**Eight-rotor camera drone, built in-house**

**Who and why**
- A small aerial film crew needs its own aircraft. Ready-made ones carry either a compact camera or a heavy one, and can't be mended on location.
- Two aircraft a year, built and flown by the same people.

**What it must do**
- Carry cameras from 0.3 to 3 kg, up to 150 mm wide and 110 mm tall, on a 1/4-20 UNC camera screw.
- Keep the camera level while the aircraft tilts up to 20° any way.
- Leave a forward view at least 45° wide, free of turning propellers, from a lens at the middle of the camera platform.
- Hover at least 5 minutes with any of these cameras.
- Stay in the air if one motor dies.
- Land by itself if the radio signal is lost or the batteries run low.

**Size and mass**
- Fits a van floor 1.4 m square with the propellers on, in any position.
- At most 6 kg ready to fly, without camera.

**Use**
- Dry weather, from grass or gravel.
- Level landings at one and a half times its weight.
- The camera platform never touches level ground, however it tilts.
- Any broken frame piece is changed on location with hand tools.

**Cost and making**
- Materials and bought parts: at most €2,500 an aircraft.
- Made in a small model workshop by one person. No moulds or dies, and no welding.

The designer's answer:

**What 3 kg asks of the lift**

I budget 4.6 kg for the aircraft with its small batteries. A 3 kg camera and larger packs, 0.73 kg heavier, bring it to 8.3 kg. I size for 8.8 kg, or 86 N, which leaves half a kilogram for growth.

The van floor sets the propellers. Four in a row splayed by 15°, with 30 mm between tips, make 3 × 386 × cos 15° + 356 = 1,475 mm with 14-inch ones, which is too long. Thirteen-inch ones would leave only 13 mm at each end of the floor. Twelve-inch ones, drawn 300 mm across, give 1,256 mm. On 380 rpm/V motors at 22.2 V I expect 16 N from each, and 120 N from all eight in trim: 1.4 times the full weight.

**Keeping propellers out of the picture**

An even circle of eight such rotors would be 862 mm across the shafts. Its front pair stands 22.5° off the nose, and each disc covers 20° to either side, so 2° stays clear. As soon as the nose drops, the blades are in shot. Two parallel rows 390 mm apart leave about 5° each side. Rows 902 mm apart all along would clear the view, but need long arms at the rear too.

So the rows form a V that opens forward at 30°: 902 mm across the front shafts, 390 mm at the rear. The front shafts lie 451 mm out and 520 mm ahead of the gimbal. That is 41° off the nose, less 13° for the disc, so 28° stays clear each side. Full tilt on both axes narrows this to about 25°.

**One tube, bolted between plates**

Carbon tube and moulded joints would be lighter, but the €2,500 must mostly go to motors, batteries and electronics. I make every long frame member from one stock, 10 × 10 × 1 mm aluminium 6063-T6, sawn and drilled in a jig. The joints are milled from polycarbonate sheet. At two aircraft a year this needs no tooling beyond jigs, and a bent tube is replaced by undoing its bolts and any cable ties.

The front arms rule out a smaller tube. With 16 N at each motor, the boom lifts the arm's end with 27 N. The arm is 464 mm long from the frame's corner, and its gussets grip the first 38 mm. The bending moment is 27 × 426 = 11.5 N m, which gives 117 MPa on a section modulus of 98 mm³. The alloy yields at about 170 MPa. An 8 mm tube with the same wall would see 197 MPa.

Each corner is a sandwich of two 8 mm gussets. Channels 2 mm deep set the directions of the three tubes, so one bolt holds each tube. Each boom is a pair of tubes, 34 mm apart on centres. Their inner faces lie 12 mm from the middle and the motor screws' heads reach 11.6 mm, so the motors are screwed on from below, between the tubes.

**A quiet inner frame**

Motor vibration would reach both the picture and the gyros. I therefore hang the gimbal, electronics boxes and legs on two rails, which stand on the outer frame through four 10 mm rubber bobbins.

The legs splay 35° and put the skids 800 mm apart, well out of the view. Each pair of leg plates pivots on a rail and bears up against it through a rubber cushion. The price is bending in the rail. At 1.5 times full weight, shared evenly, each foot carries 32.4 N. At the bobbin's screw hole, 322 mm inboard, that makes 10.4 N m on a drilled section of 72 mm³, or 144 MPa. This is the tightest spot in the frame.

**Levelling 3 kg with a small servo**

With the camera 260 mm below the pivot and nothing above it, 20° of tilt takes 3 × 9.81 × 0.260 × sin 20° = 2.6 N m. The micro servos that suit the budget give 0.3 N m. Ballast would cost lift, but the batteries have to fly anyway. I put them on the upper half of a mast that passes through a two-axis gimbal, with the camera at the bottom.

The mast is two 500 mm tubes, pinned to two short posts in one of five holes 15 mm apart. The battery cradle clamps at any height left free above the gimbal. For 3 kg the mast goes 60 mm up, the cradle goes to the top with the emblem plates off, and 8,000 mAh packs replace the 4,000 mAh ones. The moments are then 604 kg mm above the pivot against 600 below. Even 40 kg mm left over takes only 0.13 N m at 20°.

Each servo drives its axis through two springs of 2.5 N/mm on 18 mm arms: 2 × 2.5 × 18² gives 1.6 N m per radian. The servo stalls after winding them 11°. They are stretched 6 mm at rest, so neither goes slack before 19°. Hard stops act at 22°. The pivots run in 3 × 10 × 4 mm ball bearings, loaded with about 25 N each by the heaviest mast. The roll springs add 30 N at the rear one. I lay the mast out leaning 8° back, within its travel.

**Current and leads**

Two three-cell packs in series feed a heavy-copper circuit board under the rear cross tube. Full throttle draws 104 A, and 112 A for some seconds on fresh packs. The packs are good for 140 A, their plugs for 130 A and the board for 120 A. The board has only 7% in hand, so its heating must be measured before release, and its copper thickened if it runs hot. Each motor has a 40 A controller; its own fuse on the board isn't in the model yet. I fit no main fuse, because blowing it would drop the aircraft. Pulling either battery plug cuts everything.

From the power board to the mast, battery plus and minus run together in one sleeve, so that their fields largely cancel near the compass. When the mast is pinned high, the camera hanger swings up beneath the side tubes. The leads from the boxes therefore go round outside that swing, and the power leads to the front controllers are tied along the tubes' inner flanks. Leads that cross the gimbal hang in slack loops.

**Building and mending**

The centre frame is bolted first, with the power board under it. Mast core, ring and rails are built on the bench and lowered onto the bobbins as one. Legs, boxes and the finished booms follow, then hanger, tray and cradle, then controllers, propellers and wires. The mast is balanced before any flight. The box lids lift off without dropping the boxes, so a lead can be changed in the field.

**Check against the brief**

- Camera mass and levelling: 3 kg is carried in any setting, but levelled only after resetting the mast and fitting the larger packs. The small packs balance up to 1.4 kg. Levelling over 20° is to be tested.
- Camera size and screw: size met. There is 170 mm between bolt heads and 125 mm of height. The slot passes a 1/4-20 screw, which has still to be added to the model. The slats' bolt heads stand 2.9 mm high, and a base deeper than 63 mm would rest on them, so the camera sits on a 4 mm polycarbonate pad taped to the middle slat.
- View: met, 56° level and about 50° at full tilt.
- Hover time: to be tested. I estimate 7 minutes with 0.3 kg or with 3 kg, and about 5.5 with 1.4 kg on the small packs.
- One motor dead: missed with heavy cameras. Seven rotors give an estimated 82 N in trim, enough with cameras up to 1.4 kg. At 86 N the aircraft can only be brought down. Before I release it for cameras above 1.4 kg, it needs stronger, faster motors, with arms, power board, wiring and packs to match, so that any seven lift more than 86 N in trim even at 21 V. The model still has the weaker motors, and the arms, power board, wiring and packs that go with them.
- Self-landing: to be tested. The flight controller reads the battery voltage and lands at 21 V, or when the radio signal is lost.
- Van floor: met, 1,202 × 1,256 mm over the turning propellers.
- Mass: met by the estimate, 4.6 kg, or 5.3 kg with the larger packs; to be weighed. The stronger motors and their parts aren't counted, and must fit in the half kilogram of growth.
- Landing at 1.5 times weight: to be tested. The rail sees 144 MPa with the weight shared evenly, but the V puts the centre of gravity ahead of the middle, so the front feet carry more. At 13 mm ahead, the front rail would reach its yield stress. I must work out the true distance, and reinforce the rails at the bobbins if it comes close.
- Platform off the ground: met when standing. It clears by 34 mm at the worst mix of roll and pitch, less up to about 20 mm of sag in the legs. A hard landing is to be tested.
- Grass and gravel: not shown. How far the 38 mm foam skids sink and wear must be tried, as sinking eats into the 34 mm.
- Field repair: to be tested. All frame joints are bolted.
- €2,500: not costed; the parts list must be priced before release. One tube stock, sheet plastic and micro servos serve it. No made piece needs a mould, die or weld.

One more weak spot: hovering at 8.8 kg takes about 0.32 × 10.8 / 16 = 0.22 N m a motor, slightly over the 0.2 N m continuous rating. The stronger motors for heavy cameras must be rated above that, and their temperature has to be checked before long flights with 3 kg.

design.py (build123d, millimetres) builds the pieces and their assembly, and ends with product, the parts list, where each made piece names the folder of its shop programs. Its other words: bodies: what moves as one, the first standing still; joins: how the copies of a body hold; joints: a tree, each at 0 in the pose drawn; stops: copies that meet at the end of a range; loops: pins that close a linkage; springs: their two ends; cables: drawn only; order: each copy with the way it comes from, and how far; show: about six seconds of the product at work; yearly: how many are made in a year; spec: the ratings, loads, sizes and flows of such a product; drives: what moves each axis; tools: tool points with their payload; balances: it walks, flies, swims or balances. Part 1 of 3:

FILE: design.py
"""V8 camera octocopter: two booms of four rotors, an isolated inner frame, and a spring-levelled camera mast."""
import math
from collections import defaultdict
from contextlib import contextmanager

from build123d import *


# Stock
TUBE, TUBE_WALL = 10, 1
THIN, PLATE, THICK, HEAVY, BLOCK = 2, 4, 6, 8, 10  # polycarbonate sheets
CHANNEL_W, CHANNEL_DEPTH = 10.2, 2  # seat of a tube in a thick plate
WEB, HEAVY_WEB = THICK - CHANNEL_DEPTH, HEAVY - CHANNEL_DEPTH
M2_HOLE, M3_HOLE, M2_HEAD_HOLE, HEAD_HOLE, NUT_WELL = 2.2, 3.2, 4.5, 6, 10
HEAD_WELL = (6.5, 2.5)  # sinks an ISO 7045 M3 head
WASHER_T, LOCK_NUT_H, M3_PITCH = 0.5, 4, 0.5
SCREW_LENGTHS = (8, 10, 12, 14, 16, 18, 20, 22, 25, 30, 35)

# Heights above the floor
PIVOT_Z = 380
MOUNT_D, MOUNT_H, MOUNT_STUD, MOUNT_TAP = 10, 10, 10, 5
RAIL_TOP, RAIL_BOTTOM = PIVOT_Z + TUBE / 2, PIVOT_Z - TUBE / 2
ARM_Z = RAIL_BOTTOM - MOUNT_H - HEAVY_WEB - TUBE / 2
BOOM_Z = ARM_Z + TUBE + HEAVY_WEB
MOTOR_Z = BOOM_Z + TUBE / 2 + WEB

# Booms; a station is a distance behind the first motor
BOOM_ANGLE, BOOM_GAUGE, BOOM_END = 15, 34, 12
FIRST_MOTOR, MOTOR_PITCH = (451, -520), 330
MOTOR_STATIONS = [n * MOTOR_PITCH for n in range(4)]
FRONT, REAR = -1, 1
ARM_STATION, SPARE_STEP = {FRONT: 98, REAR: 778}, 35
BRIDGE_W, MOTOR_PLATE_L, MOTOR_PLATE_D, SHAFT_HOLE = 48, 24, 32, 9
CONNECTOR_L, CONNECTOR_D, ARC_R, ARC_W, ARC_SPAN = 20, 27, 9, 3, 132
CONNECTOR_BOSS = (12, 1)

# Centre frame; gusset sizes run from the corner where the tubes' axes meet
CORNER = (100, 95)
CROSS_BOLT, SIDE_BOLT, ARM_BOLT, TUBE_END = 81, 77, 24, 12
GUSSET_IN, GUSSET_OUT, GUSSET_LOBE = 32, 9, 14
MOUNT_X = 79

# Inner frame
RAIL_Y, RAIL_L = 73, 416
CARRIER_BOLTS, CARRIER_X, CARRIER_NOTCH, CARRIER_Y = (120, 199), 110, (131, 188), (45, 58, 80)
BOX_X, BOX_W, BOX_L, BOX_H, BOX_WALL, BOX_FLOOR = 139, 54, 112, 30, 3, 2.5
BOX_SCREWS, BOX_TAP, BOX_BULGE, BOX_SLOT = (40, 102), 8, 11, (7, 30)
BOX_Z, BOX_REBATE = RAIL_TOP + PLATE - BOX_H, CARRIER_Y[0] - 0.2
BOX_HANGERS = [(0, way * BOX_SCREWS[1] / 2) for way in (-1, 1)]
BOX_SLOT_X = BOX_W / 2 - BOX_WALL - BOX_SLOT[0] / 2 - 1  # along the outer wall, beyond the camera hanger's swing

# Landing gear; a leg's sizes run down from its upper bolt
LEG_PIVOT_X, LEG_SPARE_X, LEG_TAIL_X, LEG_ANGLE = 141, 125, 114, 35
LEG_X, LEG_L, LEG_HEAD, LEG_BOLTS, BRACE_AT, FOOT_AT = 176, 426, 12, (0, 34), 203, 406
CUSHION_X, CUSHION_D, CUSHION_SQUEEZE, RUBBER_WASHER = 195.5, 25, 0.3, (9, 2)
SKID_D, SKID_BORE, SKID_L, SKID_INSET = 38, 14, 565, 5
SKID_NOTCH, SKID_NUT_HOLE = (15, 12), 10
SEAM_W, SEAM_Y, SEAM_FLOOR = 1.6, 13, 12
BRACE_L, BRACE_H, BRACE_D = 162, 40, 64

# Gimbal ring, about the pivot
RING_ANGLE = (10, 20, 1.5)  # flat leg, hanging leg, wall
BEARING_D, BEARING_W, BEARING_RELIEF = 10, 4, 8  # 623, 3 x 10 x 4
BEARING_SEAT = BEARING_D - 0.05  # a press fit in polycarbonate
BLOCK_L, BLOCK_H, BLOCK_BOLTS = 30, 14, 20
SPACER_D, SPACER_BORE, LONG_SPACER, SHORT_SPACER = 5, 3.1, 10, 6
CORNER_INSET = 6

# Mast, about the pivot
MAST_LEAN, MAST_SWING = 8, 22  # the stops lie 2 degrees past the controller's limit
UPRIGHT_X, UPRIGHT_L, UPRIGHT_TOP, UPRIGHT_BOLTS = 31.5, 500, 330, (9, 32)
POST_X, POST_TOP, POST_BOTTOM = UPRIGHT_X + TUBE, 78, -54
CLAMP_L, TOP_CLAMP_Z, TOP_CLAMP_H, CLAMP_Z, CLAMP_H = 96, 66, 24, 34, 14
PIN_Z, SLIDE_STEP, SLIDE_STEPS = -47, 15, 4  # a bolt through each post and upright sets the mast's height
STOP_SLEEVE, PRONG_W, PRONG_ROOT, PRONG_TIP = (6, 10), 8, 14, 52  # pitch stops
LUG_AT, LUG_L, LUG_W, LUG_TOP = 46, 12, 8, 12  # roll stops
EMBLEM_L, EMBLEM_H, EMBLEM_D, MEDAL_RIM, MEDAL_DEPTH = 80, 40, 58, 5, 0.5
RING_X = POST_X + TUBE / 2 + SHORT_SPACER + BLOCK + RING_ANGLE[2]
RING_Y = RAIL_Y - TUBE / 2 - LONG_SPACER + RING_ANGLE[2]
RING_TOP = BLOCK_H / 2 + 2 * RING_ANGLE[2]

# Servos and springs; a servo's z = 0 is the top of its lugs
SERVO_L, SERVO_W, SERVO_OFFSET, SERVO_BELOW, SERVO_ABOVE = 23, 12, 5.75, 19.8, 5.5
SERVO_LUG_T, SERVO_LUG_L, SERVO_HOLES = 1.8, 33, 29
HORN_D, HORN_TOP, HORN_SCREWS, SPLINE_D, SPLINE_TOP = 16, 8.25, 11, 4.8, 7.55
SERVO_ARM_R, SERVO_ARM_W, EYE_D, EYE_EDGE = 18, 5, 2, 2.5
SPRING_D, SPRING_WIRE, SPRING_COILS, SPRING_SPAN = 5.5, 0.9, 27, 41  # 35 free, 2.5 N/mm
SPRING_PLANE = HORN_TOP + THIN / 2
ANCHOR_L, ANCHOR_X = 44, -BLOCK_BOLTS / 2 - CORNER_INSET
SERVO_BOLT_X, PITCH_MOUNT_BACK, ROLL_MOUNT_BOLTS = 12, 22, 52
ROLL_EYE_Z = RING_TOP - RING_ANGLE[1] + EYE_EDGE
ROLL_SERVO_Z = ROLL_EYE_Z - SPRING_SPAN
HOUSING_X, HOUSING_W, HOUSING_H, HOUSING_DEPTH, HOUSING_SCREWS = 24, 46, 52, 12, (38, 44)

# Battery cradle
CRADLE_ANGLE, CRADLE_L, CRADLE_Y, CRADLE_Z = (20, 20, 3), 210, 5, 138
DECK_BOLT_X, DECK_BOLT_Y, DECK_L, DECK_W = 14, 91, 198, 46
SADDLE_L, SADDLE_H, SADDLE_T, SADDLE_GAP, SADDLE_BOLTS, SADDLE_RISE = 30, 16, 16, 0.5, 20, 12  # gap
PACK = (43, 147, 20)  # 3S 4000 mAh
STRAP_W, STRAP_T, STRAP_Y, STRAP_SLOT = 50, 1.5, (-44, 44), (9, 38)
PACK_Z, STOP_Y = CRADLE_Z + CRADLE_ANGLE[2] + PLATE, PACK[1] / 2 + 3

# Camera hanger and tray
BAR_X, BAR_L, BAR_TOP, BAR_BOLTS = 92.5, 150, -148, (9, 27)
HANGER_H, HANGER_WAIST, HANGER_DROP, HANGER_D = 44, 38, 13, 60
SMALL_ANGLE = (10, 10, 1.5)
TRAY_Z, TRAY_W, CHEEK_BOLTS = -318, 100, 30
SLAT_W, SLAT_L, SLAT_PITCH, SLAT_BOLT_Y, SLAT_SLOT = 32, 94, 41, 35, 20
CAMERA_SLOT = (6.6, 56)  # passes the 1/4-20 UNC camera screw
CAMERA_PAD_L = 62  # fits between the washers on the camera slat

# Motor: 3508 outrunner; z = 0 is its mounting face
MOTOR_D, MOTOR_HOLES, MOTOR_SHAFT = 42, (25, 19), 4  # M3 pairs at 25 and 19
FOOT_H, BASE_H, STATOR_D, STATOR_H, STATOR_Z, STATOR_BORE = 3.2, 5.5, 35, 8, 9, 12
TEETH, POLES, AIR_GAP, MAGNET_T = 12, 14, 0.3, 2
MOTOR_BEARING, MOTOR_BEARING_Z = (9, 4), (1, 15)  # 684, 4 x 9 x 4
RIM_Z, BELL_TOP, HUB_Z, STUD_D, STUD_TOP, SPOKES = 18, 24, 27, 6, 46, 6
HUB_D, HUB_H, PROP_WASHER_T, SPINNER_D, SPINNER_H = 16, 8, 2.5, 13, 17.5
PROP_PITCH, ROOT_TWIST = 140, 24  # 5.5 inch
BLADE = [(4, 10, 6), (14, 12, 5.4), (30, 21, 4.2), (50, 30, 3.4), (70, 34, 2.9), (88, 35, 2.5), (108, 32, 2.1), (126, 25, 1.7), (141, 16, 1.3), (150, 6, 0.8)]  # radius, chord, thickness
BLADE_ANGLES = {-1: (92, 67, 84, 10), 1: (14, 86, 84, 152)}

# Electrics
ESC, ESC_SLEEVE, ESC_DROP, ESC_AT = (76, 9, 26), 0.4, 13, {FRONT: 114, REAR: 92}
POWER_BOARD, POWER_CORNER, POWER_BOLTS = (104, 48, 1.6), 3, 38
GUARD_RIM, GUARD_BOSS, TONGUE, TONGUE_SLOT, TONGUE_SLOT_Y = 2, 7, (28, 36), (11.2, 5.6), -51
POWER_PAD_X, POWER_PAD_PITCH, SOLDER_HOLES = (47, 39), 11, (4.4, 2.15, 1.15)  # plus, minus; holes for battery, controllers, regulator
BATTERY_PAD, POWER_REGULATOR_PADS = (8, -15), ((24, -19), (19, -19))
PLUG_L, PLUG_PITCH, PLUG_D = 26, 8.2, (8.6, 7.4)
SERVO_PLUG, PLUG_KEY = (7.9, 2.5, 14), 0.7  # JR plug, three ways at 2.54, keyed by two bevels
SOCKET_WALL, SOCKET_DEPTH, SOCKET_PITCH, BOARD_T = 1, 5, 4, 2.6  # a board counts with its foam tape
THROTTLE_SOCKETS = [(11, SOCKET_PITCH * n - 26) for n in range(8)]
INPUT_SOCKETS = {name: (-9, SOCKET_PITCH * n - 26) for n, name in enumerate(("regulator", "stabiliser supply", "stabiliser command", "radio", "position", "compass"))}
RADIO_SOCKET, RADIO_BASE = (8, 17), 4
STABILISER_SOCKETS = {"supply": (11, 7), "pitch servo": (-11, -13), "roll servo": (0, -13), "command": (11, -13)}
LOOM_PLUG, LOOM_PLUG_AT = (16, 8, 20), (78, -105, -93)
WRAP_BORE, WRAP_T, WRAP_PITCH, WRAP_GAP, WRAP_TURNS, WRAP_DROP = 10, 0.6, 12, 2, 11, 17
TIE_W, TIE_T, WIDE_LOOP, NARROW_LOOP, LEAD_LOOP = 3.6, 1, 7.5, 5.2, 5.6

BASE = (Align.CENTER, Align.CENTER, Align.MIN)
SIDES = (-1, 1)
SIDE_NAME, END_NAME = {-1: "left", 1: "right"}, {FRONT: "front", REAR: "rear"}


def polar(radius, degrees):
    return radius * math.cos(math.radians(degrees)), radius * math.sin(math.radians(degrees))


def boom_frame(side):
    """x runs aft along the boom from the first motor, midway between its tubes."""
    return Location((side * FIRST_MOTOR[0], FIRST_MOTOR[1], BOOM_Z), (0, 0, 90 + side * BOOM_ANGLE))


def arm_span(end):
    """Length from the corner to the boom, and the angle from the cross tube."""
    joint = (boom_frame(1) * Pos(ARM_STATION[end], 0, 0)).position
    across, along = joint.X - CORNER[0], abs(joint.Y) - CORNER[1]
    return math.hypot(across, along), math.degrees(math.atan2(along, across))


LEG_SIN, LEG_COS = math.sin(math.radians(LEG_ANGLE)), math.cos(math.radians(LEG_ANGLE))
LEG_Z = SKID_D / 2 + FOOT_AT * LEG_COS + TUBE * LEG_SIN
LEG_HOLES = [(LEG_X + down * LEG_SIN, LEG_Z - PIVOT_Z - down * LEG_COS) for down in LEG_BOLTS]
CUSHION_AT = (CUSHION_X, CUSHION_SQUEEZE - (TUBE + CUSHION_D) / 2)
SKID_LEGS = [end * RAIL_Y for end in SIDES]
MOTOR_SCREWS = [polar(MOTOR_HOLES[n % 2] / 2, 45 + 90 * n) for n in range(4)]
SERVO_SCREWS = [SERVO_OFFSET + way * SERVO_HOLES / 2 for way in SIDES]
UPRIGHT_BOTTOM = UPRIGHT_TOP - UPRIGHT_L
EMBLEM_Z = UPRIGHT_TOP - sum(UPRIGHT_BOLTS) / 2
HANGER_Z = UPRIGHT_BOTTOM + sum(UPRIGHT_BOLTS) / 2
UPRIGHT_BOLT_PITCH = UPRIGHT_BOLTS[1] - UPRIGHT_BOLTS[0]
TRAY_X = BAR_X + TUBE / 2
CHEEK_HOLES = [(0, BAR_TOP - BAR_L + up - TRAY_Z) for up in BAR_BOLTS] + [(way * CHEEK_BOLTS / 2, CORNER_INSET) for way in SIDES]
PIN_HOLES = [PIN_Z - n * SLIDE_STEP for n in range(SLIDE_STEPS + 1)]
PITCH_SERVO_X = ANCHOR_X + SMALL_ANGLE[2] / 2 + SPRING_PLANE
ANCHOR_Y = RING_ANGLE[2] + BLOCK - RING_Y


# ---------------------------------------------------------------- tubes and angles, along x

def tube(start, end, upright=(), across=(), head_upright=(), head_across=()):
    """Square tube with bolt holes along z and y; a head hole lets a screw's head in through the -z or -y wall."""
    with BuildPart() as part:
        with BuildSketch(Plane.YZ.offset(start)):
            Rectangle(TUBE, TUBE)
            Rectangle(TUBE - 2 * TUBE_WALL, TUBE - 2 * TUBE_WALL, mode=Mode.SUBTRACT)
        extrude(amount=end - start)
        for stations, heads, turn in ((upright, head_upright, (0, 0, 0)), (across, head_across, (-90, 0, 0))):
            for x in (*stations, *heads):
                with Locations(Location((x, 0, 0), turn)):
                    Cylinder(M3_HOLE / 2, TUBE, mode=Mode.SUBTRACT)
                    if x in heads:
                        Cylinder(HEAD_HOLE / 2, TUBE, align=(Align.CENTER, Align.CENTER, Align.MAX), mode=Mode.SUBTRACT)
    return part.part


def angle(section, length, flat=(), standing=()):
    """Angle with its heel on the x axis. flat: (x, y, d) in the leg along +y; standing: (x, z, d) in the leg along +z."""
    width, height, wall = section
    with BuildPart() as part:
        with BuildSketch(Plane.YZ):
            Polygon((0, 0), (width, 0), (width, wall), (wall, wall), (wall, height), (0, height), align=None)
        extrude(amount=length / 2, both=True)
        for x, y, d in flat:
            with Locations((x, y, 0)):
                Cylinder(d / 2, 2 * wall, mode=Mode.SUBTRACT)
        for x, z, d in standing:
            with Locations(Location((x, 0, z), (90, 0, 0))):
                Cylinder(d / 2, 2 * wall, mode=Mode.SUBTRACT)
    return part.part


def both(*distances):
    return [way * distance for distance in distances for way in SIDES]


def make_boom_tube():
    joints = [station + step for station in ARM_STATION.values() for step in (0, SPARE_STEP)]
    return tube(-BOOM_END, MOTOR_STATIONS[-1] + BOOM_END, upright=MOTOR_STATIONS + joints)


def arm(end):
    span = arm_span(end)[0]
    return tube(ARM_BOLT - TUBE_END, round(span) + TUBE_END, upright=(ARM_BOLT, span))


def make_front_arm():
    return arm(FRONT)


def make_rear_arm():
    return arm(REAR)


def make_front_cross_tube():
    return tube(*both(CROSS_BOLT + TUBE_END), upright=both(CROSS_BOLT))


def make_rear_cross_tube():
    return tube(*both(CROSS_BOLT + TUBE_END), upright=both(CROSS_BOLT, POWER_BOLTS / 2))


def make_side_tube():
    return tube(*both(SIDE_BOLT + TUBE_END), upright=both(SIDE_BOLT))


def rail(more=()):
    # The outer carrier screws have their heads inside the tube, clear of the leg cushions
    return tube(*both(RAIL_L / 2), upright=both(MOUNT_X, CARRIER_BOLTS[0]), head_upright=both(CARRIER_BOLTS[1]), across=[0, *both(LEG_PIVOT_X, LEG_SPARE_X), *more])


def make_front_rail():
    return rail()


def make_rear_rail():
    return rail(both(ROLL_MOUNT_BOLTS / 2))


def make_leg():
    return tube(-LEG_HEAD, LEG_L - LEG_HEAD, upright=(BRACE_AT, FOOT_AT), across=LEG_BOLTS)


def make_skid_core():
    return tube(*both(SKID_L / 2 - SKID_INSET), upright=SKID_LEGS)


def make_post():
    return tube(POST_BOTTOM, POST_TOP, upright=[PIN_Z], head_upright=[0], across=[TOP_CLAMP_Z, *both(CLAMP_Z)])


def make_upright():
    return tube(UPRIGHT_BOTTOM, UPRIGHT_TOP, upright=PIN_HOLES, across=[z for inset in UPRIGHT_BOLTS for z in (UPRIGHT_BOTTOM + inset, UPRIGHT_TOP - inset)])


def make_hanger_bar():
    return tube(BAR_TOP - BAR_L, BAR_TOP, across=[BAR_TOP - down for down in BAR_BOLTS], upright=[BAR_TOP - BAR_L + up for up in BAR_BOLTS])


def pivot_holes(down):
    return [(0, down, BEARING_RELIEF), *((x, down, M3_HOLE) for x in both(BLOCK_BOLTS / 2))]


def make_ring_end_bar():
    eyes = [(x, RING_TOP - ROLL_EYE_Z, EYE_D) for x in both(SERVO_ARM_R)]
    return angle(RING_ANGLE, 2 * RING_X, [(x, CORNER_INSET, M3_HOLE) for x in both(RING_X - CORNER_INSET)], pivot_holes(RING_TOP) + eyes)


def make_ring_side_bar():
    wall = RING_ANGLE[2]
    return angle(RING_ANGLE, 2 * (RING_Y - wall), [(x, CORNER_INSET, M3_HOLE) for x in both(RING_Y - CORNER_INSET)], pivot_holes(RING_TOP - wall))


def make_spring_anchor():
    return angle(SMALL_ANGLE, ANCHOR_L, [(0, CORNER_INSET, M3_HOLE)], [(x, -SPRING_SPAN - ANCHOR_Y, EYE_D) for x in both(SERVO_ARM_R)])


def cradle_angle(side):
    saddle = [(y - side * CRADLE_Y, SADDLE_RISE, 3) for y in both(SADDLE_BOLTS / 2)]  # M3
    return angle(CRADLE_ANGLE, CRADLE_L, [(y, UPRIGHT_X - TUBE / 2 - DECK_BOLT_X, M3_HOLE) for y in both(DECK_BOLT_Y)], saddle)


def make_left_cradle_angle():
    return cradle_angle(-1)


def make_right_cradle_angle():
    return cradle_angle(1)


def make_cradle_stop():
    return angle(CRADLE_ANGLE, DECK_W, [(x, DECK_BOLT_Y - CRADLE_Y - STOP_Y, M3_HOLE) for x in both(DECK_BOLT_X)])


def make_tray_rail():
    return angle(SMALL_ANGLE, 2 * TRAY_X, [(x, CORNER_INSET, M3_HOLE) for x in both(TRAY_X - CORNER_INSET)])


def make_tray_side():
    return angle(SMALL_ANGLE, TRAY_W, [(y, CORNER_INSET, M3_HOLE) for y in both(TRAY_W / 2 - CORNER_INSET)], [(y, CORNER_INSET, M3_HOLE) for y in both(CHEEK_BOLTS / 2)])


def skid_notches():
    width, past = SKID_NOTCH
    with BuildSketch(Plane.XY.offset(TUBE / 2), mode=Mode.PRIVATE) as notches:
        with Locations([(x, SKID_D / 2 - past) for x in SKID_LEGS]):
            RectangleRounded(width, SKID_D, 3.5)
    return notches.sketch


def make_skid_sleeve():
    """Foam pipe with its seam, a notch for each leg and a way for the nut under it."""
    with BuildPart() as part:
        with BuildSketch(Plane.YZ.offset(-SKID_L / 2)):
            Circle(SKID_D / 2)
            Circle(SKID_BORE / 2, mode=Mode.SUBTRACT)
        extrude(amount=SKID_L)
        extrude(skid_notches(), SKID_D, mode=Mode.SUBTRACT)
        with Locations((0, SEAM_Y, SEAM_FLOOR)):
            Box(SKID_L, SEAM_W, SKID_D, align=BASE, mode=Mode.SUBTRACT)
        with Locations([(x, 0, 0) for x in SKID_LEGS]):
            Cylinder(SKID_NUT_HOLE / 2, 2 * SKID_D, mode=Mode.SUBTRACT)
    return part.part


# ---------------------------------------------------------------- milled plates: they lie on z = 0, with their pockets on top

def holes(points, d=M3_HOLE):
    """Through holes in the part that is being built."""
    with Locations([(x, y, 0) for x, y in points]):
        Cylinder(d / 2, 4 * BOX_H, mode=Mode.SUBTRACT)


def grid(x, y):
    return [(a, b) for a in both(x / 2) for b in both(y / 2)]


def banded_disc(length, height, d, corner=3):
    """A bar with a round boss in its middle: the outline of the emblem, braces and boom plates."""
    with BuildSketch(mode=Mode.PRIVATE) as outline:
        RectangleRounded(length, height, corner)
        Circle(d / 2)
        fillet([v for v in outline.vertices() if abs(math.hypot(v.X, v.Y) - d / 2) < 0.01 and abs(abs(v.Y) - height / 2) < 0.01], 4)
    return outline.sketch


def rounded_polygon(corners):
    """corners: (x, y, radius)."""
    with BuildSketch(mode=Mode.PRIVATE) as outline:
        area = sum(a[0] * b[1] - a[1] * b[0] for a, b in zip(corners, corners[1:] + corners[:1]))
        Polygon(*[c[:2] for c in (corners if area > 0 else corners[::-1])], align=None)
        for x, y, radius in corners:
            fillet(outline.vertices().sort_by_distance((x, y, 0))[0], radius)
    return outline.sketch


def gusset_bolts(end):
    return [(CROSS_BOLT - CORNER[0], 0), (0, SIDE_BOLT - CORNER[1]), polar(ARM_BOLT, arm_span(end)[1])]


def gusset(end, hand):
    """The channels set the three tubes' directions, so that one bolt holds each. A front lobe bears 12 MPa in hover at full load."""
    heading, mount = arm_span(end)[1], (MOUNT_X - CORNER[0], RAIL_Y - CORNER[1])
    lobe = [Vector(polar(ARM_BOLT + GUSSET_LOBE, heading)) + Vector(polar(GUSSET_LOBE - 2, heading + turn)) for turn in (-90, 90)]
    corners = [(-GUSSET_IN, -GUSSET_IN, 6), (GUSSET_OUT, -GUSSET_IN, 3), *((p.X, p.Y, 10) for p in lobe), (-GUSSET_IN, GUSSET_OUT, 3)]
    with BuildPart() as part:
        extrude(rounded_polygon([(x, hand * y, r) for x, y, r in corners]), HEAVY)
        with BuildSketch(Plane.XY.offset(HEAVY_WEB)) as channels:
            for way in (180, -90, heading):
                with Locations(Rot(0, 0, hand * way)):
                    Rectangle(2 * GUSSET_IN, CHANNEL_W, align=(Align.MIN, Align.CENTER))
            fillet([v for v in channels.vertices() if 1 < math.hypot(v.X, v.Y) < TUBE], 2)
            with Locations((mount[0], hand * mount[1])):
                Circle(NUT_WELL / 2)  # for the rubber mount's nut
        extrude(amount=CHANNEL_DEPTH, mode=Mode.SUBTRACT)
        holes([(x, hand * y) for x, y in [*gusset_bolts(end), mount]])
    return part.part


def make_front_gusset_a():
    return gusset(FRONT, 1)


def make_front_gusset_b():
    return gusset(FRONT, -1)


def make_rear_gusset_a():
    return gusset(REAR, 1)


def make_rear_gusset_b():
    return gusset(REAR, -1)


def boom_bridge(length, d, thickness):
    """A thick plate across both tubes of a boom, which run along y."""
    with BuildPart(mode=Mode.PRIVATE) as part:
        extrude(banded_disc(BRIDGE_W, length, d, 1), thickness)
        with Locations([(x, 0, thickness - CHANNEL_DEPTH) for x in both(BOOM_GAUGE / 2)]):
            Box(CHANNEL_W, 2 * d, CHANNEL_DEPTH, align=BASE, mode=Mode.SUBTRACT)
        holes([(x, 0) for x in both(BOOM_GAUGE / 2)])
    return part.part


def make_motor_plate():
    with BuildPart() as part:
        add(boom_bridge(MOTOR_PLATE_L, MOTOR_PLATE_D, THICK))
        holes([(y, x) for x, y in MOTOR_SCREWS])
        holes([(0, 0)], SHAFT_HOLE)
    return part.part


def make_boom_connector():
    """The hub stands on the arm by its boss, hangs on two bridges between the arc slots, and gives a little to the boom."""
    with BuildPart() as part:
        add(boom_bridge(CONNECTOR_L, CONNECTOR_D, HEAVY))
        with BuildSketch():
            Circle(BRIDGE_W)
            Circle(CONNECTOR_BOSS[0] / 2, mode=Mode.SUBTRACT)
        extrude(amount=CONNECTOR_BOSS[1], mode=Mode.SUBTRACT)
        with BuildSketch():
            for middle in (0, 180):
                SlotArc(Edge.make_circle(ARC_R, start_angle=middle - ARC_SPAN / 2, end_angle=middle + ARC_SPAN / 2), ARC_W)
        extrude(amount=HEAVY, mode=Mode.SUBTRACT)
        holes([(0, 0)])
        with Locations([(x, 0, CONNECTOR_BOSS[1]) for x in both(BOOM_GAUGE / 2)]):
            Cylinder(HEAD_WELL[0] / 2, HEAD_WELL[1], align=BASE, mode=Mode.SUBTRACT)  # sunk heads clear the arm
    return part.part


def make_box_carrier():
    inner, notch, outer = CARRIER_Y
    tip = RAIL_L / 2
    corners = [(CARRIER_X, inner, 2), (tip - 30, inner, 30), (tip, notch - 2, 4), (tip, outer, 2), (CARRIER_NOTCH[1], outer, 2),
               (CARRIER_NOTCH[1], notch, 3.5), (CARRIER_NOTCH[0], notch, 3.5), (CARRIER_NOTCH[0], outer, 2), (CARRIER_X, outer, 2)]
    with BuildPart() as part:
        extrude(rounded_polygon(corners), PLATE)
        holes([(x, RAIL_Y) for x in CARRIER_BOLTS])
        holes([(BOX_X + x, BOX_SCREWS[1] / 2) for x in (0, *both(BOX_SCREWS[0] / 2))], M2_HOLE)
    return part.part


def box_outline(bulge):
    x, y = BOX_W / 2, BOX_L / 2
    flank = [(x, -y + 5, 5.5), (x + bulge, -y + 5 + bulge, 8), (x + bulge, y - 34, 8), (x, y - 34 + bulge, 8)] if bulge else []
    return rounded_polygon([(-x, -y, 4), (x, -y, 2 if bulge else 4), *flank, (x, y, 4), (-x, y, 4)])


def box(bulge):
    """A tub with a slot in its floor for the leads. Its thick, tapped end walls are rebated for the carriers, and hang from them by a screw each."""
    x, y = BOX_W / 2 - BOX_WALL, BOX_L / 2 - BOX_WALL - 6
    flank = [(x + bulge, -y + bulge - 4, 5), (x + bulge, y - 26, 5), (x, y - 26 + bulge, 5)] if bulge else []
    with BuildPart() as part:
        extrude(box_outline(bulge), BOX_H)
        room = rounded_polygon([(-x, -y, 4.5), (x + 4 * bool(bulge), -y, 4.5), *flank, (x, y, 4.5), (-x, y, 4.5)])
        extrude(Pos(0, 0, BOX_FLOOR) * room, BOX_H, mode=Mode.SUBTRACT)
        with BuildSketch():
            with Locations((BOX_SLOT_X + bulge, 0)):
                SlotOverall(BOX_SLOT[1], BOX_SLOT[0], rotation=90)
        extrude(amount=BOX_FLOOR, mode=Mode.SUBTRACT)
        with Locations([(0, b, BOX_H - PLATE) for b in both(BOX_REBATE + BOX_L / 2)]):
            Box(2 * BOX_W, BOX_L, PLATE, align=BASE, mode=Mode.SUBTRACT)
        with Locations([(a, b, BOX_H - PLATE) for a, b in grid(*BOX_SCREWS) + BOX_HANGERS]):
            Hole(1, BOX_TAP)  # M2
    return part.part


def box_lid(bulge):
    """Lies on top of the carriers, and lifts off past the heads of the screws that the tub hangs by."""
    with BuildPart() as part:
        extrude(box_outline(bulge), THIN)
        holes(grid(*BOX_SCREWS), M2_HOLE)
        holes(BOX_HANGERS, M2_HEAD_HOLE)
    return part.part


def make_left_box():
    return box(0)


def make_right_box():
    return box(BOX_BULGE)


def make_left_box_lid():
    return box_lid(0)


def make_right_box_lid():
    return box_lid(BOX_BULGE)


def make_leg_plate():
    """x as in the aircraft, y up from the rail's axis."""
    foot = Vector(LEG_HOLES[1])
    down, out = Vector(LEG_SIN, -LEG_COS), Vector(LEG_COS, LEG_SIN)
    toe, heel = foot + down * 8 - out * 7, foot + down * 8 + out * 7
    tail = [(LEG_TAIL_X, TUBE / 2, 2), (LEG_TAIL_X, -2, 3), (LEG_PIVOT_X, -9, 20)]  # bears under the box carrier, so that the leg can't drop in flight
    corners = [*tail, (LEG_X - 18, -10, 12), (toe.X, toe.Y, 5), (heel.X, heel.Y, 4), (CUSHION_X + 7, CUSHION_AT[1] + 4, 7), (LEG_X - 12, TUBE / 2, 12)]
    with BuildPart() as part:
        extrude(rounded_polygon(corners), PLATE)
        holes([(LEG_PIVOT_X, 0), CUSHION_AT, *LEG_HOLES])
    return part.part


def medal_plate(outline, d, bolts):
    """A plate with a shallow round field for the maker's mark."""
    with BuildPart(mode=Mode.PRIVATE) as part:
        extrude(outline, PLATE)
        with Locations((0, 0, PLATE)):
            Hole(d / 2 - MEDAL_RIM, MEDAL_DEPTH)
        holes(bolts)
    return part.part


def make_leg_brace():
    return medal_plate(banded_disc(BRACE_L, BRACE_H, BRACE_D), BRACE_D, [(x, 0) for x in both(RAIL_Y)])


def make_emblem_plate():
    return medal_plate(banded_disc(EMBLEM_L, EMBLEM_H, EMBLEM_D), EMBLEM_D, grid(2 * UPRIGHT_X, UPRIGHT_BOLT_PITCH))


def make_hanger_plate():
    """Drooping wings with three slots each carry the two hanger bars."""
    tip, half = TRAY_X + 2, HANGER_H / 2
    wing = [(HANGER_WAIST, -half, 10), (tip, -half - HANGER_DROP, 3), (tip, half - HANGER_DROP - 6, 3), (HANGER_WAIST, half, 10)]
    with BuildSketch() as outline:
        add(rounded_polygon(wing + [(-x, y, r) for x, y, r in wing[::-1]]))
        Circle(HANGER_D / 2)
        fillet([v for v in outline.vertices() if abs(math.hypot(v.X, v.Y) - HANGER_D / 2) < 0.01 and abs(abs(v.Y) - half) < 0.01], 4)
        for side in SIDES:
            with Locations([(side * 61, y) for y in (7, -5, -17)]):
                SlotOverall(40, 5, rotation=-side * 14, mode=Mode.SUBTRACT)
    bars = [(x, BAR_TOP - down - HANGER_Z) for x in both(BAR_X) for down in BAR_BOLTS]
    return medal_plate(outline.sketch, HANGER_D, grid(2 * UPRIGHT_X, UPRIGHT_BOLT_PITCH) + bars)


def bearing_block(corners):
    with BuildPart() as part:
        extrude(rounded_polygon(corners + [(-x, y, r) for x, y, r in corners[::-1]]), BLOCK)
        with Locations((0, 0, BLOCK)):
            CounterBoreHole(BEARING_RELIEF / 2, BEARING_SEAT / 2, BEARING_W)  # 623 bearing
        chamfer(part.faces().sort_by(Axis.Z)[-1].inner_wires().edges(), 0.3)
        holes([(x, 0) for x in both(BLOCK_BOLTS / 2)])
    return part.part


def make_bearing_block():
    return bearing_block([(BLOCK_L / 2, y, 2) for y in both(BLOCK_H / 2)])


def make_pitch_block():
    """A bearing block with two springy prongs, between which the sleeve on the mast's pin swings; y is up."""
    down, out = Vector(polar(1, MAST_SWING - 90)), Vector(polar(1, MAST_SWING))
    inner = STOP_SLEEVE[0] / 2
    prong = [(PRONG_ROOT, inner, 3.5), (PRONG_TIP, inner, 2), (PRONG_TIP, inner + PRONG_W, 2)]
    corners = [(*tuple(down * along + out * across)[:2], r) for along, across, r in prong]
    shoulder = (inner + PRONG_W - BLOCK_L / 2 * out.X) / out.Y
    return bearing_block([*corners, (BLOCK_L / 2, shoulder, 6), (BLOCK_L / 2, BLOCK_H / 2, 2)])


def clamp_plate(height, thickness, more=()):
    with BuildPart() as part:
        with BuildSketch():
            RectangleRounded(CLAMP_L, height, 2)
        extrude(amount=thickness)
        holes([(x, 0) for x in (*both(POST_X), *more)])
    return part.part


def make_top_clamp_plate():
    """The clamp plates only guide the uprights between the posts; the pins carry the mast."""
    return clamp_plate(TOP_CLAMP_H, THICK)


def make_clamp_plate():
    return clamp_plate(CLAMP_H, PLATE, [SERVO_BOLT_X])


def make_pitch_servo_mount():
    # x and y are the mast's x and z; the servo's lugs are screwed to the open side
    face, top = PITCH_SERVO_X + SERVO_LUG_T, CLAMP_Z + CLAMP_H / 2
    floor = PITCH_SERVO_X + SERVO_BELOW + 2.5
    low, high = (SERVO_OFFSET + way * (SERVO_L + 0.4) / 2 for way in SIDES)
    corners = [(face, -top, 2), (PITCH_MOUNT_BACK, -top, 2), (PITCH_MOUNT_BACK, top, 2), (face, top, 2), (face, high, 0.3), (floor, high, 2.5), (floor, low, 2.5), (face, low, 0.3)]
    with BuildPart() as part:
        extrude(rounded_polygon(corners), BLOCK)
        holes([(SERVO_BOLT_X, z) for z in both(CLAMP_Z)])
        with Locations([Location((face, z, BLOCK / 2), (0, -90, 0)) for z in SERVO_SCREWS]):
            Hole(1, BOX_TAP)  # M2
    return part.part


def make_roll_servo_mount():
    # Hangs from the rear rail; y runs up from the rail's axis. The ring's end bar lands flat on one of the two lugs
    ear, bottom = ROLL_MOUNT_BOLTS / 2 + 7, ROLL_SERVO_Z - 12
    lugs = [Rot(0, 0, -side * MAST_SWING) * Pos(side * LUG_AT, RING_TOP - RING_ANGLE[1] - LUG_W / 2) for side in SIDES]
    upper, lower = ((lugs[1] * Pos(LUG_L / 2 + 2, y)).position for y in both(-LUG_W / 2 - 2))
    half = [(26, bottom, 5), (lower.X, lower.Y, 4), (upper.X, upper.Y, 4), (ear, -8, 6), (ear, 5, 3), (16, 5, 2), (16, -14, 6)]
    with BuildPart() as part:
        extrude(rounded_polygon(half + [(-x, y, r) for x, y, r in half[::-1]]), PLATE)
        with BuildSketch():
            with Locations(lugs):
                RectangleRounded(LUG_L, LUG_W, 2)
        extrude(amount=LUG_TOP)
        with BuildSketch():
            with Locations((SERVO_OFFSET, ROLL_SERVO_Z)):
                RectangleRounded(SERVO_L + 0.4, SERVO_W + 1.4, 1.6)
        extrude(amount=PLATE, mode=Mode.SUBTRACT)
        holes([(x, 0) for x in both(ROLL_MOUNT_BOLTS / 2)])
        holes([(x, ROLL_SERVO_Z) for x in SERVO_SCREWS], 2)  # M2
    return part.part


def make_servo_arm():
    tip = SERVO_ARM_R + EYE_EDGE
    with BuildPart() as part:
        extrude(rounded_polygon([(-tip, -SERVO_ARM_W / 2, 2), (0, -5.5, 20), (tip, -SERVO_ARM_W / 2, 2), (tip, SERVO_ARM_W / 2, 2), (0, 5.5, 20), (-tip, SERVO_ARM_W / 2, 2)]), THIN)
        holes([(x, 0) for x in both(SERVO_ARM_R)], EYE_D)
        holes([(x, 0) for x in (0, *both(HORN_SCREWS / 2))], M2_HOLE)
    return part.part


def make_board_housing():
    """x and y are the mast's x and z, from the housing's middle; two ears take the servo mount's bolts."""
    ear = SERVO_BOLT_X - HOUSING_X
    with BuildPart() as part:
        half = [(HOUSING_W / 2, HOUSING_H / 2, 4), (ear + 6, HOUSING_H / 2, 3.5), (ear + 6, CLAMP_Z + 6, 5), (-HOUSING_W / 2, CLAMP_Z + 6, 5)]
        extrude(rounded_polygon(half + [(x, -y, r) for x, y, r in half[::-1]]), HOUSING_DEPTH)
        with BuildSketch(Plane.XY.offset(BOX_FLOOR)):
            RectangleRounded(HOUSING_W - 2 * BOX_WALL, HOUSING_SCREWS[1] - 6, 3.5)
        extrude(amount=HOUSING_DEPTH, mode=Mode.SUBTRACT)
        holes([(ear, z) for z in both(CLAMP_Z)])
        with Locations([(x, y, HOUSING_DEPTH) for x, y in grid(*HOUSING_SCREWS)]):
            Hole(1, BOX_TAP)  # M2
    return part.part


def make_housing_lid():
    """The board's four plugs stand out through two windows."""
    width, height = (size + 4 * SOCKET_WALL for size in SERVO_PLUG[:2])
    with BuildPart() as part:
        with BuildSketch():
            RectangleRounded(HOUSING_W, HOUSING_H, 4)
            with Locations(STABILISER_SOCKETS["supply"]):
                RectangleRounded(width, height, 2.2, mode=Mode.SUBTRACT)
            with Locations(STABILISER_SOCKETS["roll servo"]):
                RectangleRounded(width + 2 * STABILISER_SOCKETS["command"][0], height, 2.2, mode=Mode.SUBTRACT)
        extrude(amount=THIN)
        holes(grid(*HOUSING_SCREWS), M2_HOLE)
    return part.part


def make_cradle_deck():
    with BuildPart() as part:
        with BuildSketch():
            RectangleRounded(DECK_W, DECK_L, 2)
            with GridLocations(2 * DECK_BOLT_X, 54, 2, 3):
                SlotOverall(38, 5, rotation=90, mode=Mode.SUBTRACT)
        extrude(amount=PLATE)
        holes(grid(2 * DECK_BOLT_X, 2 * DECK_BOLT_Y))
    return part.part


def make_cradle_saddle():
    """Its groove is shallower than the tube, so that the screws squeeze the upright."""
    with BuildPart() as part:
        Box(SADDLE_L, SADDLE_H, SADDLE_T, align=BASE)
        with Locations((0, 0, SADDLE_T + SADDLE_GAP - TUBE)):
            Box(CHANNEL_W, SADDLE_H, TUBE, align=BASE, mode=Mode.SUBTRACT)
        holes([(x, 0) for x in both(SADDLE_BOLTS / 2)])
    return part.part


def make_tray_cheek():
    """x runs fore and aft, y up from the tray."""
    top, half = CHEEK_HOLES[1][1] + 7, CHEEK_BOLTS / 2 + 14
    with BuildPart() as part:
        extrude(rounded_polygon([(-half, 0, 4), (half, 0, 4), (6, top, 5), (-6, top, 5)]), PLATE)
        holes(CHEEK_HOLES)
    return part.part


def slat(camera):
    """Slats go in pairs, above and below the tray's rails, and slide on them until their bolts are drawn up."""
    with BuildPart() as part:
        with BuildSketch():
            RectangleRounded(SLAT_W, SLAT_L, 2)
            with Locations([(0, y) for y in both(SLAT_BOLT_Y)]):
                SlotOverall(SLAT_SLOT, M3_HOLE + 0.2, mode=Mode.SUBTRACT)
            if camera:
                SlotOverall(CAMERA_SLOT[1], CAMERA_SLOT[0], rotation=90, mode=Mode.SUBTRACT)
        extrude(amount=PLATE)
    return part.part


def make_tray_slat():
    return slat(False)


def make_camera_slat():
    return slat(True)


def make_camera_pad():
    """Lifts the camera's base clear of the slats' bolt heads."""
    with BuildPart() as part:
        with BuildSketch():
            RectangleRounded(SLAT_W, CAMERA_PAD_L, 2)
            SlotOverall(CAMERA_SLOT[1], CAMERA_SLOT[0], rotation=90, mode=Mode.SUBTRACT)
        extrude(amount=PLATE)
    return part.part


def bush(outside, bore, length):
    with BuildPart() as part:
        Cylinder(outside / 2, length, align=BASE)
        Cylinder(bore / 2, length, align=BASE, mode=Mode.SUBTRACT)
    return part.part


def make_long_spacer():
    return bush(SPACER_D, SPACER_BORE, LONG_SPACER)


def make_short_spacer():
    return bush(SPACER_D, SPACER_BORE, SHORT_SPACER)


def power_pads(side):
    """(plus, minus) on the board for the four controllers of one side, front ones first."""
    return [[(side * x, (1.5 - n) * POWER_PAD_PITCH) for x in POWER_PAD_X] for n in range(4)]


def make_power_board():
    with BuildPart() as part:
        with BuildSketch():
            RectangleRounded(*POWER_BOARD[:2], POWER_CORNER)
        extrude(amount=POWER_BOARD[2])
        holes([(x, 0) for x in both(POWER_BOLTS / 2)])
        holes([(x, BATTERY_PAD[1]) for x in both(BATTERY_PAD[0])], SOLDER_HOLES[0])
        holes([pad for side in SIDES for pair in power_pads(side) for pad in pair], SOLDER_HOLES[1])
        holes(POWER_REGULATOR_PADS, SOLDER_HOLES[2])
    return part.part


def make_board_guard():
    """Shuts in the power board's solder side. The battery leads are laced through its tongue, which takes their pull and keeps them off the frame."""
    x, y = POWER_BOARD[0] / 2, POWER_BOARD[1] / 2
    half = [(x, y, POWER_CORNER), (x, -y, POWER_CORNER), (TONGUE[0] / 2, -y, 6), (TONGUE[0] / 2, -y - TONGUE[1], 8)]
    bolts = [(a, 0) for a in both(POWER_BOLTS / 2)]
    with BuildPart() as part:
        extrude(rounded_polygon(half + [(-a, b, r) for a, b, r in half[::-1]]), THICK)
        with BuildSketch(Plane.XY.offset(BOX_FLOOR)):
            RectangleRounded(2 * (x - GUARD_RIM), 2 * (y - GUARD_RIM), 3.5)
            with Locations(bolts):
                Circle(GUARD_BOSS / 2, mode=Mode.SUBTRACT)
        extrude(amount=THICK, mode=Mode.SUBTRACT)
        with BuildSketch():
            with Locations((0, TONGUE_SLOT_Y)):
                SlotOverall(*TONGUE_SLOT)
        extrude(amount=THICK, mode=Mode.SUBTRACT)
        holes(bolts)
    return part.part


# ---------------------------------------------------------------- bought: motor and propeller

def turned(*profile):
    with BuildPart(mode=Mode.PRIVATE) as part:
        with BuildSketch(Plane.XZ):
            Polygon(*profile, align=None)
        revolve(axis=Axis.Z)
    return part.part


def make_motor_base():
    seat, width = MOTOR_BEARING[0] / 2, MOTOR_BEARING[1]
    low, high = MOTOR_BEARING_Z
    rim, neck = MOTOR_D / 2 - 0.5, STATOR_BORE / 2
    with BuildPart() as part:
        add(turned((neck, FOOT_H), (rim - 1, FOOT_H), (rim, FOOT_H + 1), (rim, BASE_H), (neck, BASE_H)))
        with PolarLocations(15, 4):
            Cylinder(3, 2 * BASE_H + 2, mode=Mode.SUBTRACT)
        with BuildSketch():
            for spacing, way in zip(MOTOR_HOLES, (45, 135)):
                SlotCenterToCenter(spacing, 7, rotation=way)
            Circle(neck + 2)
        extrude(amount=FOOT_H)
        Cylinder(neck + 0.5, STATOR_Z, align=BASE)
        Cylinder(neck, high + width, align=BASE)
        add(turned((0, 0), (seat, 0), (seat, low + width), (seat - 1, low + width), (seat - 1, high), (seat, high), (seat, high + width), (0, high + width)), mode=Mode.SUBTRACT)
        with Locations((rim, 0, BASE_H)):
            Box(3, 8, BASE_H - 1, align=(Align.CENTER, Align.CENTER, Align.MAX))  # outlet of the three leads
        holes(MOTOR_SCREWS, 3)
    return part.part


def make_motor_stator():
    with BuildPart() as part:
        with BuildSketch(Plane.XY.offset(STATOR_Z)):
            Circle(STATOR_D / 2)
            Circle(STATOR_D / 2 - 1.2, mode=Mode.SUBTRACT)
            with PolarLocations(STATOR_D / 2, TEETH, 180 / TEETH):
                Rectangle(4, 1.6, mode=Mode.SUBTRACT)
            with PolarLocations(12.5, TEETH):
                Rectangle(9, 2)
            Circle(9)
            Circle(STATOR_BORE / 2, mode=Mode.SUBTRACT)
        extrude(amount=STATOR_H)
    return part.part


def make_motor_windings():
    with BuildPart() as part:
        for n in range(TEETH):
            way = polar(1, 360 * n / TEETH)
            with BuildSketch(Plane((9.6 * way[0], 9.6 * way[1], STATOR_Z + STATOR_H / 2), (0, 0, 1), (*way, 0))):
                RectangleRounded(STATOR_H + 4, 4.8, 2)
                Rectangle(STATOR_H, 2, mode=Mode.SUBTRACT)
            extrude(amount=6.3)
        add(turned((8, STATOR_Z - 2.4), (10.6, STATOR_Z - 2.4), (10.6, STATOR_Z - 1), (8, STATOR_Z - 1)))  # links between the coils
    return part.part


def make_motor_magnet_ring():
    inside = STATOR_D / 2 + AIR_GAP
    with BuildPart() as part:
        add(turned((inside + MAGNET_T, BASE_H + 0.7), (MOTOR_D / 2, BASE_H + 0.7), (MOTOR_D / 2, RIM_Z), (inside + MAGNET_T, RIM_Z)))
        with Locations((0, 0, STATOR_Z + STATOR_H / 2)):
            with PolarLocations(inside, POLES):
                Box(MAGNET_T + 0.2, 6.4, STATOR_H + 1, align=(Align.MIN, Align.CENTER, Align.CENTER))
    return part.part


def make_motor_bell():
    """The spoked bell with the propeller's seat and M6 stud."""
    rim, hub, stud = MOTOR_D / 2, HUB_D / 2, STUD_D / 2
    shoulder = MOTOR_BEARING_Z[1] + MOTOR_BEARING[1]
    with BuildPart() as part:
        add(turned((MOTOR_SHAFT / 2, shoulder), (2.8, shoulder), (2.8, shoulder + 0.6), (5, shoulder + 0.6), (hub, BELL_TOP - 2.5), (rim - 2.2, RIM_Z + 1.2), (rim - 2.2, RIM_Z), (rim, RIM_Z),
                   (rim, RIM_Z + 2), (rim - 1, RIM_Z + 3), (hub + 2, BELL_TOP), (hub + 0.5, BELL_TOP), (hub + 0.5, HUB_Z), (stud, HUB_Z), (stud, STUD_TOP - 0.5), (stud - 0.5, STUD_TOP),
                   (0, STUD_TOP), (0, HUB_Z - 1), (MOTOR_SHAFT / 2, HUB_Z - 1)))
        with BuildSketch(Plane.XY.offset(RIM_Z)):
            with PolarLocations(0, SPOKES):
                add(rounded_polygon([(10.6, -4.6, 1.5), (18.4, -3.6, 2), (18.4, 3.6, 2), (10.6, 4.6, 1.5)]))
            with PolarLocations(0, SPOKES, 180 / SPOKES):
                add(rounded_polygon([(13.6, 0, 0.6), (18.5, -3.4, 0.8), (18.5, 3.4, 0.8)]))
        extrude(amount=BELL_TOP - RIM_Z, mode=Mode.SUBTRACT)
    return part.part


def make_motor_shaft():
    r, clip = MOTOR_SHAFT / 2, MOTOR_BEARING_Z[0]
    return turned((0, -1), (r, -1), (r, clip - 0.65), (1.6, clip - 0.65), (1.6, clip), (r, clip), (r, HUB_Z - 1), (0, HUB_Z - 1))

def make_motor_clip():
    with BuildPart() as part:
        with BuildSketch():
            Circle(3.3)
            Circle(1.6, mode=Mode.SUBTRACT)
            Rectangle(4, 2.6, align=(Align.MIN, Align.CENTER), mode=Mode.SUBTRACT)
        extrude(amount=-0.6)
    return part.part


def make_motor_outer_race():
    outside, width = MOTOR_BEARING
    return turned((2.85, 0.2), (3.8, 0.2), (3.8, 0), (outside / 2, 0), (outside / 2, width), (3.8, width), (3.8, width - 0.2), (2.85, width - 0.2))


def make_motor_inner_race():
    return bush(5.6, MOTOR_SHAFT, MOTOR_BEARING[1])


def propeller(sense):
    """sense 1 turns anticlockwise, seen from above."""
    foil = [(0.5, 0), (0.42, 0.45), (0.2, 0.7), (-0.15, 0.55), (-0.5, 0.06)], [(0.5, 0), (0.42, -0.25), (0.2, -0.3), (-0.15, -0.2), (-0.5, -0.12)]
    with BuildPart() as blade:
        for radius, chord, thickness in BLADE:
            twist = min(math.degrees(math.atan2(PROP_PITCH, 2 * math.pi * radius)), ROOT_TWIST, 1.5 * radius)
            with BuildSketch(Plane.YZ.offset(radius).shift_origin((radius, 0, HUB_H / 2 - 0.2 * thickness)).rotated((sense * twist, 0, 0))):
                with BuildLine():
                    back, face = (Spline([(sense * u * chord, v * thickness) for u, v in side]) for side in foil)
                    Line(back @ 1, face @ 1)
                make_face()
        loft()
    with BuildPart() as part:
        Cylinder(HUB_D / 2, HUB_H, align=BASE)
        with PolarLocations(0, 2):
            add(blade.part)
        holes([(0, 0)], STUD_D + 0.05)
    return part.part


def make_anticlockwise_propeller():
    return propeller(1)


def make_clockwise_propeller():
    return propeller(-1)


def make_propeller_washer():
    bore, rim = STUD_D / 2 + 0.05, HUB_D / 2 + 0.5
    return turned((bore, 0), (rim, 0), (rim, 1.2), (rim - 1.5, PROP_WASHER_T), (bore, PROP_WASHER_T))


def make_spinner_nut():
    with BuildPart() as part:
        with BuildSketch(Plane.XZ):
            with BuildLine():
                flank = RadiusArc((SPINNER_D / 2, 0), (3, SPINNER_H - 2.2), -50)
                nose = RadiusArc(flank @ 1, (0, SPINNER_H), -3.15)
                Polyline(nose @ 1, (0, 10), (STUD_D / 2, 10), (STUD_D / 2, 0), flank @ 0)
            make_face()
        revolve(axis=Axis.Z)
        with Locations(Location((0, 0, 12.5), (90, 0, 0))):
            Cylinder(1.1, SPINNER_D, mode=Mode.SUBTRACT)  # for a tommy bar
    return part.part


# ---------------------------------------------------------------- bought: stabiliser parts, rubber, electrics, ties

def make_servo_case():
    with BuildPart() as part:
        with BuildSketch(Plane.XY.offset(-SERVO_BELOW)):
            with Locations((SERVO_OFFSET, 0)):
                RectangleRounded(SERVO_L, SERVO_W, 1)
        extrude(amount=SERVO_BELOW + SERVO_ABOVE)
        with BuildSketch():
            with Locations((SERVO_OFFSET, 0)):
                RectangleRounded(SERVO_LUG_L + 1, BLOCK, 1.5)
        extrude(amount=-SERVO_LUG_T)
        with Locations((0, 0, SERVO_ABOVE)):
            Cylinder(4.5, 0.5, align=BASE)
            Cylinder(2.05, 10, mode=Mode.SUBTRACT)
        holes([(x, 0) for x in SERVO_SCREWS], M2_HOLE)
    return part.part


def make_servo_output():
    with BuildPart() as part:
        add(turned((0, SERVO_ABOVE - 5), (2, SERVO_ABOVE - 5), (2, SERVO_ABOVE + 0.55), (0, SERVO_ABOVE + 0.55)))
        extrude(spline(), SERVO_ABOVE + 0.55 - SPLINE_TOP)
        with Locations((0, 0, SPLINE_TOP)):
            Hole(1, 5)  # M2
    return part.part


def spline():
    with BuildSketch(Plane.XY.offset(SPLINE_TOP), mode=Mode.PRIVATE) as teeth:
        Polygon(*[polar(SPLINE_D / 2 - 0.3 * (n % 2), 12 * n) for n in range(30)], align=None)
    return teeth.sketch


def make_servo_horn():
    with BuildPart() as part:
        add(turned((M2_HOLE / 2, HORN_TOP - 2.2), (HORN_D / 2, HORN_TOP - 2.2), (HORN_D / 2, HORN_TOP), (M2_HOLE / 2, HORN_TOP)))
        extrude(spline(), -SPLINE_TOP, mode=Mode.SUBTRACT)
        holes([(x, 0) for x in both(HORN_SCREWS / 2)], 2)  # M2
    return part.part


def make_spring():
    """Extension spring along z, from the middle of one eye to the other's, with a full loop through each."""
    r, wire = (SPRING_D - SPRING_WIRE) / 2, SPRING_WIRE / 2
    centre = EYE_D / 2 - wire + r
    start, length = centre + r, SPRING_SPAN - 2 * (centre + r)
    with BuildPart() as part:
        with BuildLine():
            coil = Helix(length / SPRING_COILS, length, r, center=(0, 0, start))
        with BuildSketch(Plane(coil @ 0, z_dir=coil % 0)):
            Circle(wire)
        sweep(is_frenet=True)
        for z, loop in ((start, centre), (start + length, SPRING_SPAN - centre)):
            with Locations(Location((0, 0, z), (0, 90, 0))):
                Cylinder(wire * 0.8, 2 * r + wire)
            with Locations(Location((0, 0, loop), (90, 0, 0)) * Rot(0, 0, 45)):
                Torus(r, wire * 0.95)
    return part.part


def make_rubber_mount():
    with BuildPart() as part:
        Cylinder(MOUNT_D / 2, MOUNT_H, align=BASE)
        with Locations((0, 0, -MOUNT_STUD)):
            Cylinder(1.5, MOUNT_STUD, align=BASE)
        with Locations((0, 0, MOUNT_H)):
            Hole(1.5, MOUNT_TAP)
    return part.part


def make_leg_cushion():
    with BuildPart() as part:
        Cylinder(CUSHION_D / 2, TUBE)
        fillet(part.edges().filter_by(GeomType.CIRCLE), 1.5)
        holes([(0, 0)])
    return part.part


def make_bearing_outer_ring():
    return bush(BEARING_D, 5.3, BEARING_W)


def make_bearing_inner_ring():
    return bush(5.2, 3, BEARING_W)


def make_stop_sleeve():
    return bush(STOP_SLEEVE[0], M3_HOLE, STOP_SLEEVE[1])


def make_rubber_washer():
    return bush(RUBBER_WASHER[0], M3_HOLE, RUBBER_WASHER[1])


def make_speed_controller():
    """Board, transistors, heat plate and two capacitors at the supply end (-x)."""
    length, thickness, height = (size - 2 * ESC_SLEEVE for size in ESC)
    with BuildPart() as part:
        with BuildSketch(Plane.YZ.offset(16 - ESC[0] / 2)):
            RectangleRounded(thickness, height, 2)
        extrude(amount=ESC[0] - 16)
        with Locations([Location((8 - ESC[0] / 2, 0, z), (0, 90, 0)) for z in both(8.4)]):
            Cylinder(3.9, 16)
        Box(ESC[0], 1.6, 12)
    return part.part


def make_controller_sleeve():
    with BuildPart() as part:
        with BuildSketch(Plane.YZ):
            RectangleRounded(ESC[1], ESC[2], 2 + ESC_SLEEVE)
            RectangleRounded(ESC[1] - 2 * ESC_SLEEVE, ESC[2] - 2 * ESC_SLEEVE, 2, mode=Mode.SUBTRACT)
        extrude(amount=ESC[0] / 2, both=True)
    return part.part


def plug_outline():
    x, y = SERVO_PLUG[0] / 2, SERVO_PLUG[1] / 2
    with BuildSketch(mode=Mode.PRIVATE) as outline:
        Polygon((-x, -y), (x, -y), (x, y - PLUG_KEY), (x - PLUG_KEY, y), (PLUG_KEY - x, y), (-x, y - PLUG_KEY), align=None)
    return outline.sketch


def make_servo_plug():
    with BuildPart() as part:
        extrude(plug_outline(), SERVO_PLUG[2])
    return part.part


def module(size, corner, *parts, sockets=()):
    """A bought board or case on its foam tape, with what stands on it: (x, y, width, length, height), and its keyed sockets."""
    shrouds = [(x, y, SERVO_PLUG[0] + 2 * SOCKET_WALL, SERVO_PLUG[1] + 2 * SOCKET_WALL, SOCKET_WALL + SOCKET_DEPTH) for x, y in sockets]
    with BuildPart() as part:
        with BuildSketch():
            RectangleRounded(*size[:2], corner)
        extrude(amount=size[2])
        for x, y, *block in (*parts, *shrouds):
            with Locations((x, y, size[2])):
                Box(*block, align=BASE)
        for x, y in sockets:
            extrude(Pos(x, y, size[2] + SOCKET_WALL) * plug_outline(), SOCKET_DEPTH, mode=Mode.SUBTRACT)
    return part.part


def make_flight_controller():
    return module((36, 60, BOARD_T), 2, (2, 17, 14, 14, 1.5), (-10, 6, 5, 5, 1.2), (-12, 24, 7, 8, 4), sockets=[*THROTTLE_SOCKETS, *INPUT_SOCKETS.values()])


def make_radio_receiver():
    return module((32, 45, RADIO_BASE), 3, (0, -4, 30, 33, 7), sockets=[RADIO_SOCKET])


def make_regulator():
    return module((24, 26, 9), 2.5, (0, 8, 16, 5, 2))


def make_satellite_receiver():
    return module((28, 22, 5), 2, (2, 0, 18, 18, 4), (-10.5, 0, 4, 10, 4))


def make_stabiliser_board():
    """The two pin rows along its upper edge are for programming, with the lid off."""
    return module((36, 36, BOARD_T), 2.5, (-10, 14, 11, 5, 6), (6, 14, 18, 5, 6), (0, 0, 7, 7, 1.2), (-10, -6, 4, 4, 1), (-10, 5, 2, 3, 1), sockets=STABILISER_SOCKETS.values())


def make_loom_plug():
    width, depth, length = LOOM_PLUG
    with BuildPart() as part:
        Box(width, depth, length / 2, align=BASE)
        Box(width - 2, depth - 2, length, align=BASE)
        with Locations((0, -depth / 2, length / 4)):
            Box(5, 2.4, length / 2, align=BASE)  # the latch
    return part.part


def make_spiral_wrap():
    """Wound round the six phase wires under a front arm, which carry it; along z, from its middle."""
    radius, length = (WRAP_BORE + WRAP_T) / 2, WRAP_TURNS * WRAP_PITCH
    with BuildPart() as part:
        with BuildLine():
            Helix(WRAP_PITCH, length, radius, center=(0, 0, -length / 2))
        with BuildSketch(Plane.XZ):
            with Locations((radius, -length / 2)):
                Rectangle(WRAP_T, WRAP_PITCH - WRAP_GAP)
        sweep(is_frenet=True)
    return part.part


def make_battery():
    with BuildPart() as part:
        Box(*PACK, align=BASE)
        fillet(part.edges(), 3)
    return part.part


def make_battery_plug():
    with BuildPart() as part:
        with Locations([(x, 0, 0) for x in both(PLUG_PITCH / 2)]):
            Cylinder(PLUG_D[0] / 2, 12, align=BASE)
            Cylinder(PLUG_D[1] / 2, PLUG_L, align=BASE)
    return part.part


def tie(half):
    """A closed cable tie along x with its head underneath. half: the corners (y, z, radius) of one side of what it goes round."""
    with BuildPart() as part:
        with BuildSketch(Plane.YZ):
            inside = rounded_polygon(half + [(-y, z, r) for y, z, r in half[::-1]])
            offset(inside, TIE_T)
            add(inside, mode=Mode.SUBTRACT)
        extrude(amount=TIE_W / 2, both=True)
        with Locations((0, 0, half[0][1] - TIE_T / 2)):
            Box(TIE_W + 2, 6, 4.5, align=(Align.CENTER, Align.CENTER, Align.MAX))
    return part.part


def make_frame_tie():
    return tie([(TUBE / 2, -TUBE / 2 - WIDE_LOOP, 0.1), (TUBE / 2, TUBE / 2, 0.1)])


def make_boom_tie():
    return tie([(TUBE / 2, -TUBE / 2 - NARROW_LOOP, 0.1), (TUBE / 2, TUBE / 2, 0.1)])


def make_mast_tie():
    """Holds both battery leads, side by side, on an upright."""
    return tie([(LEAD_LOOP, -TUBE / 2 - LEAD_LOOP, 2.5), (LEAD_LOOP, -TUBE / 2, 5), (TUBE / 2, TUBE / 2, 0.1)])
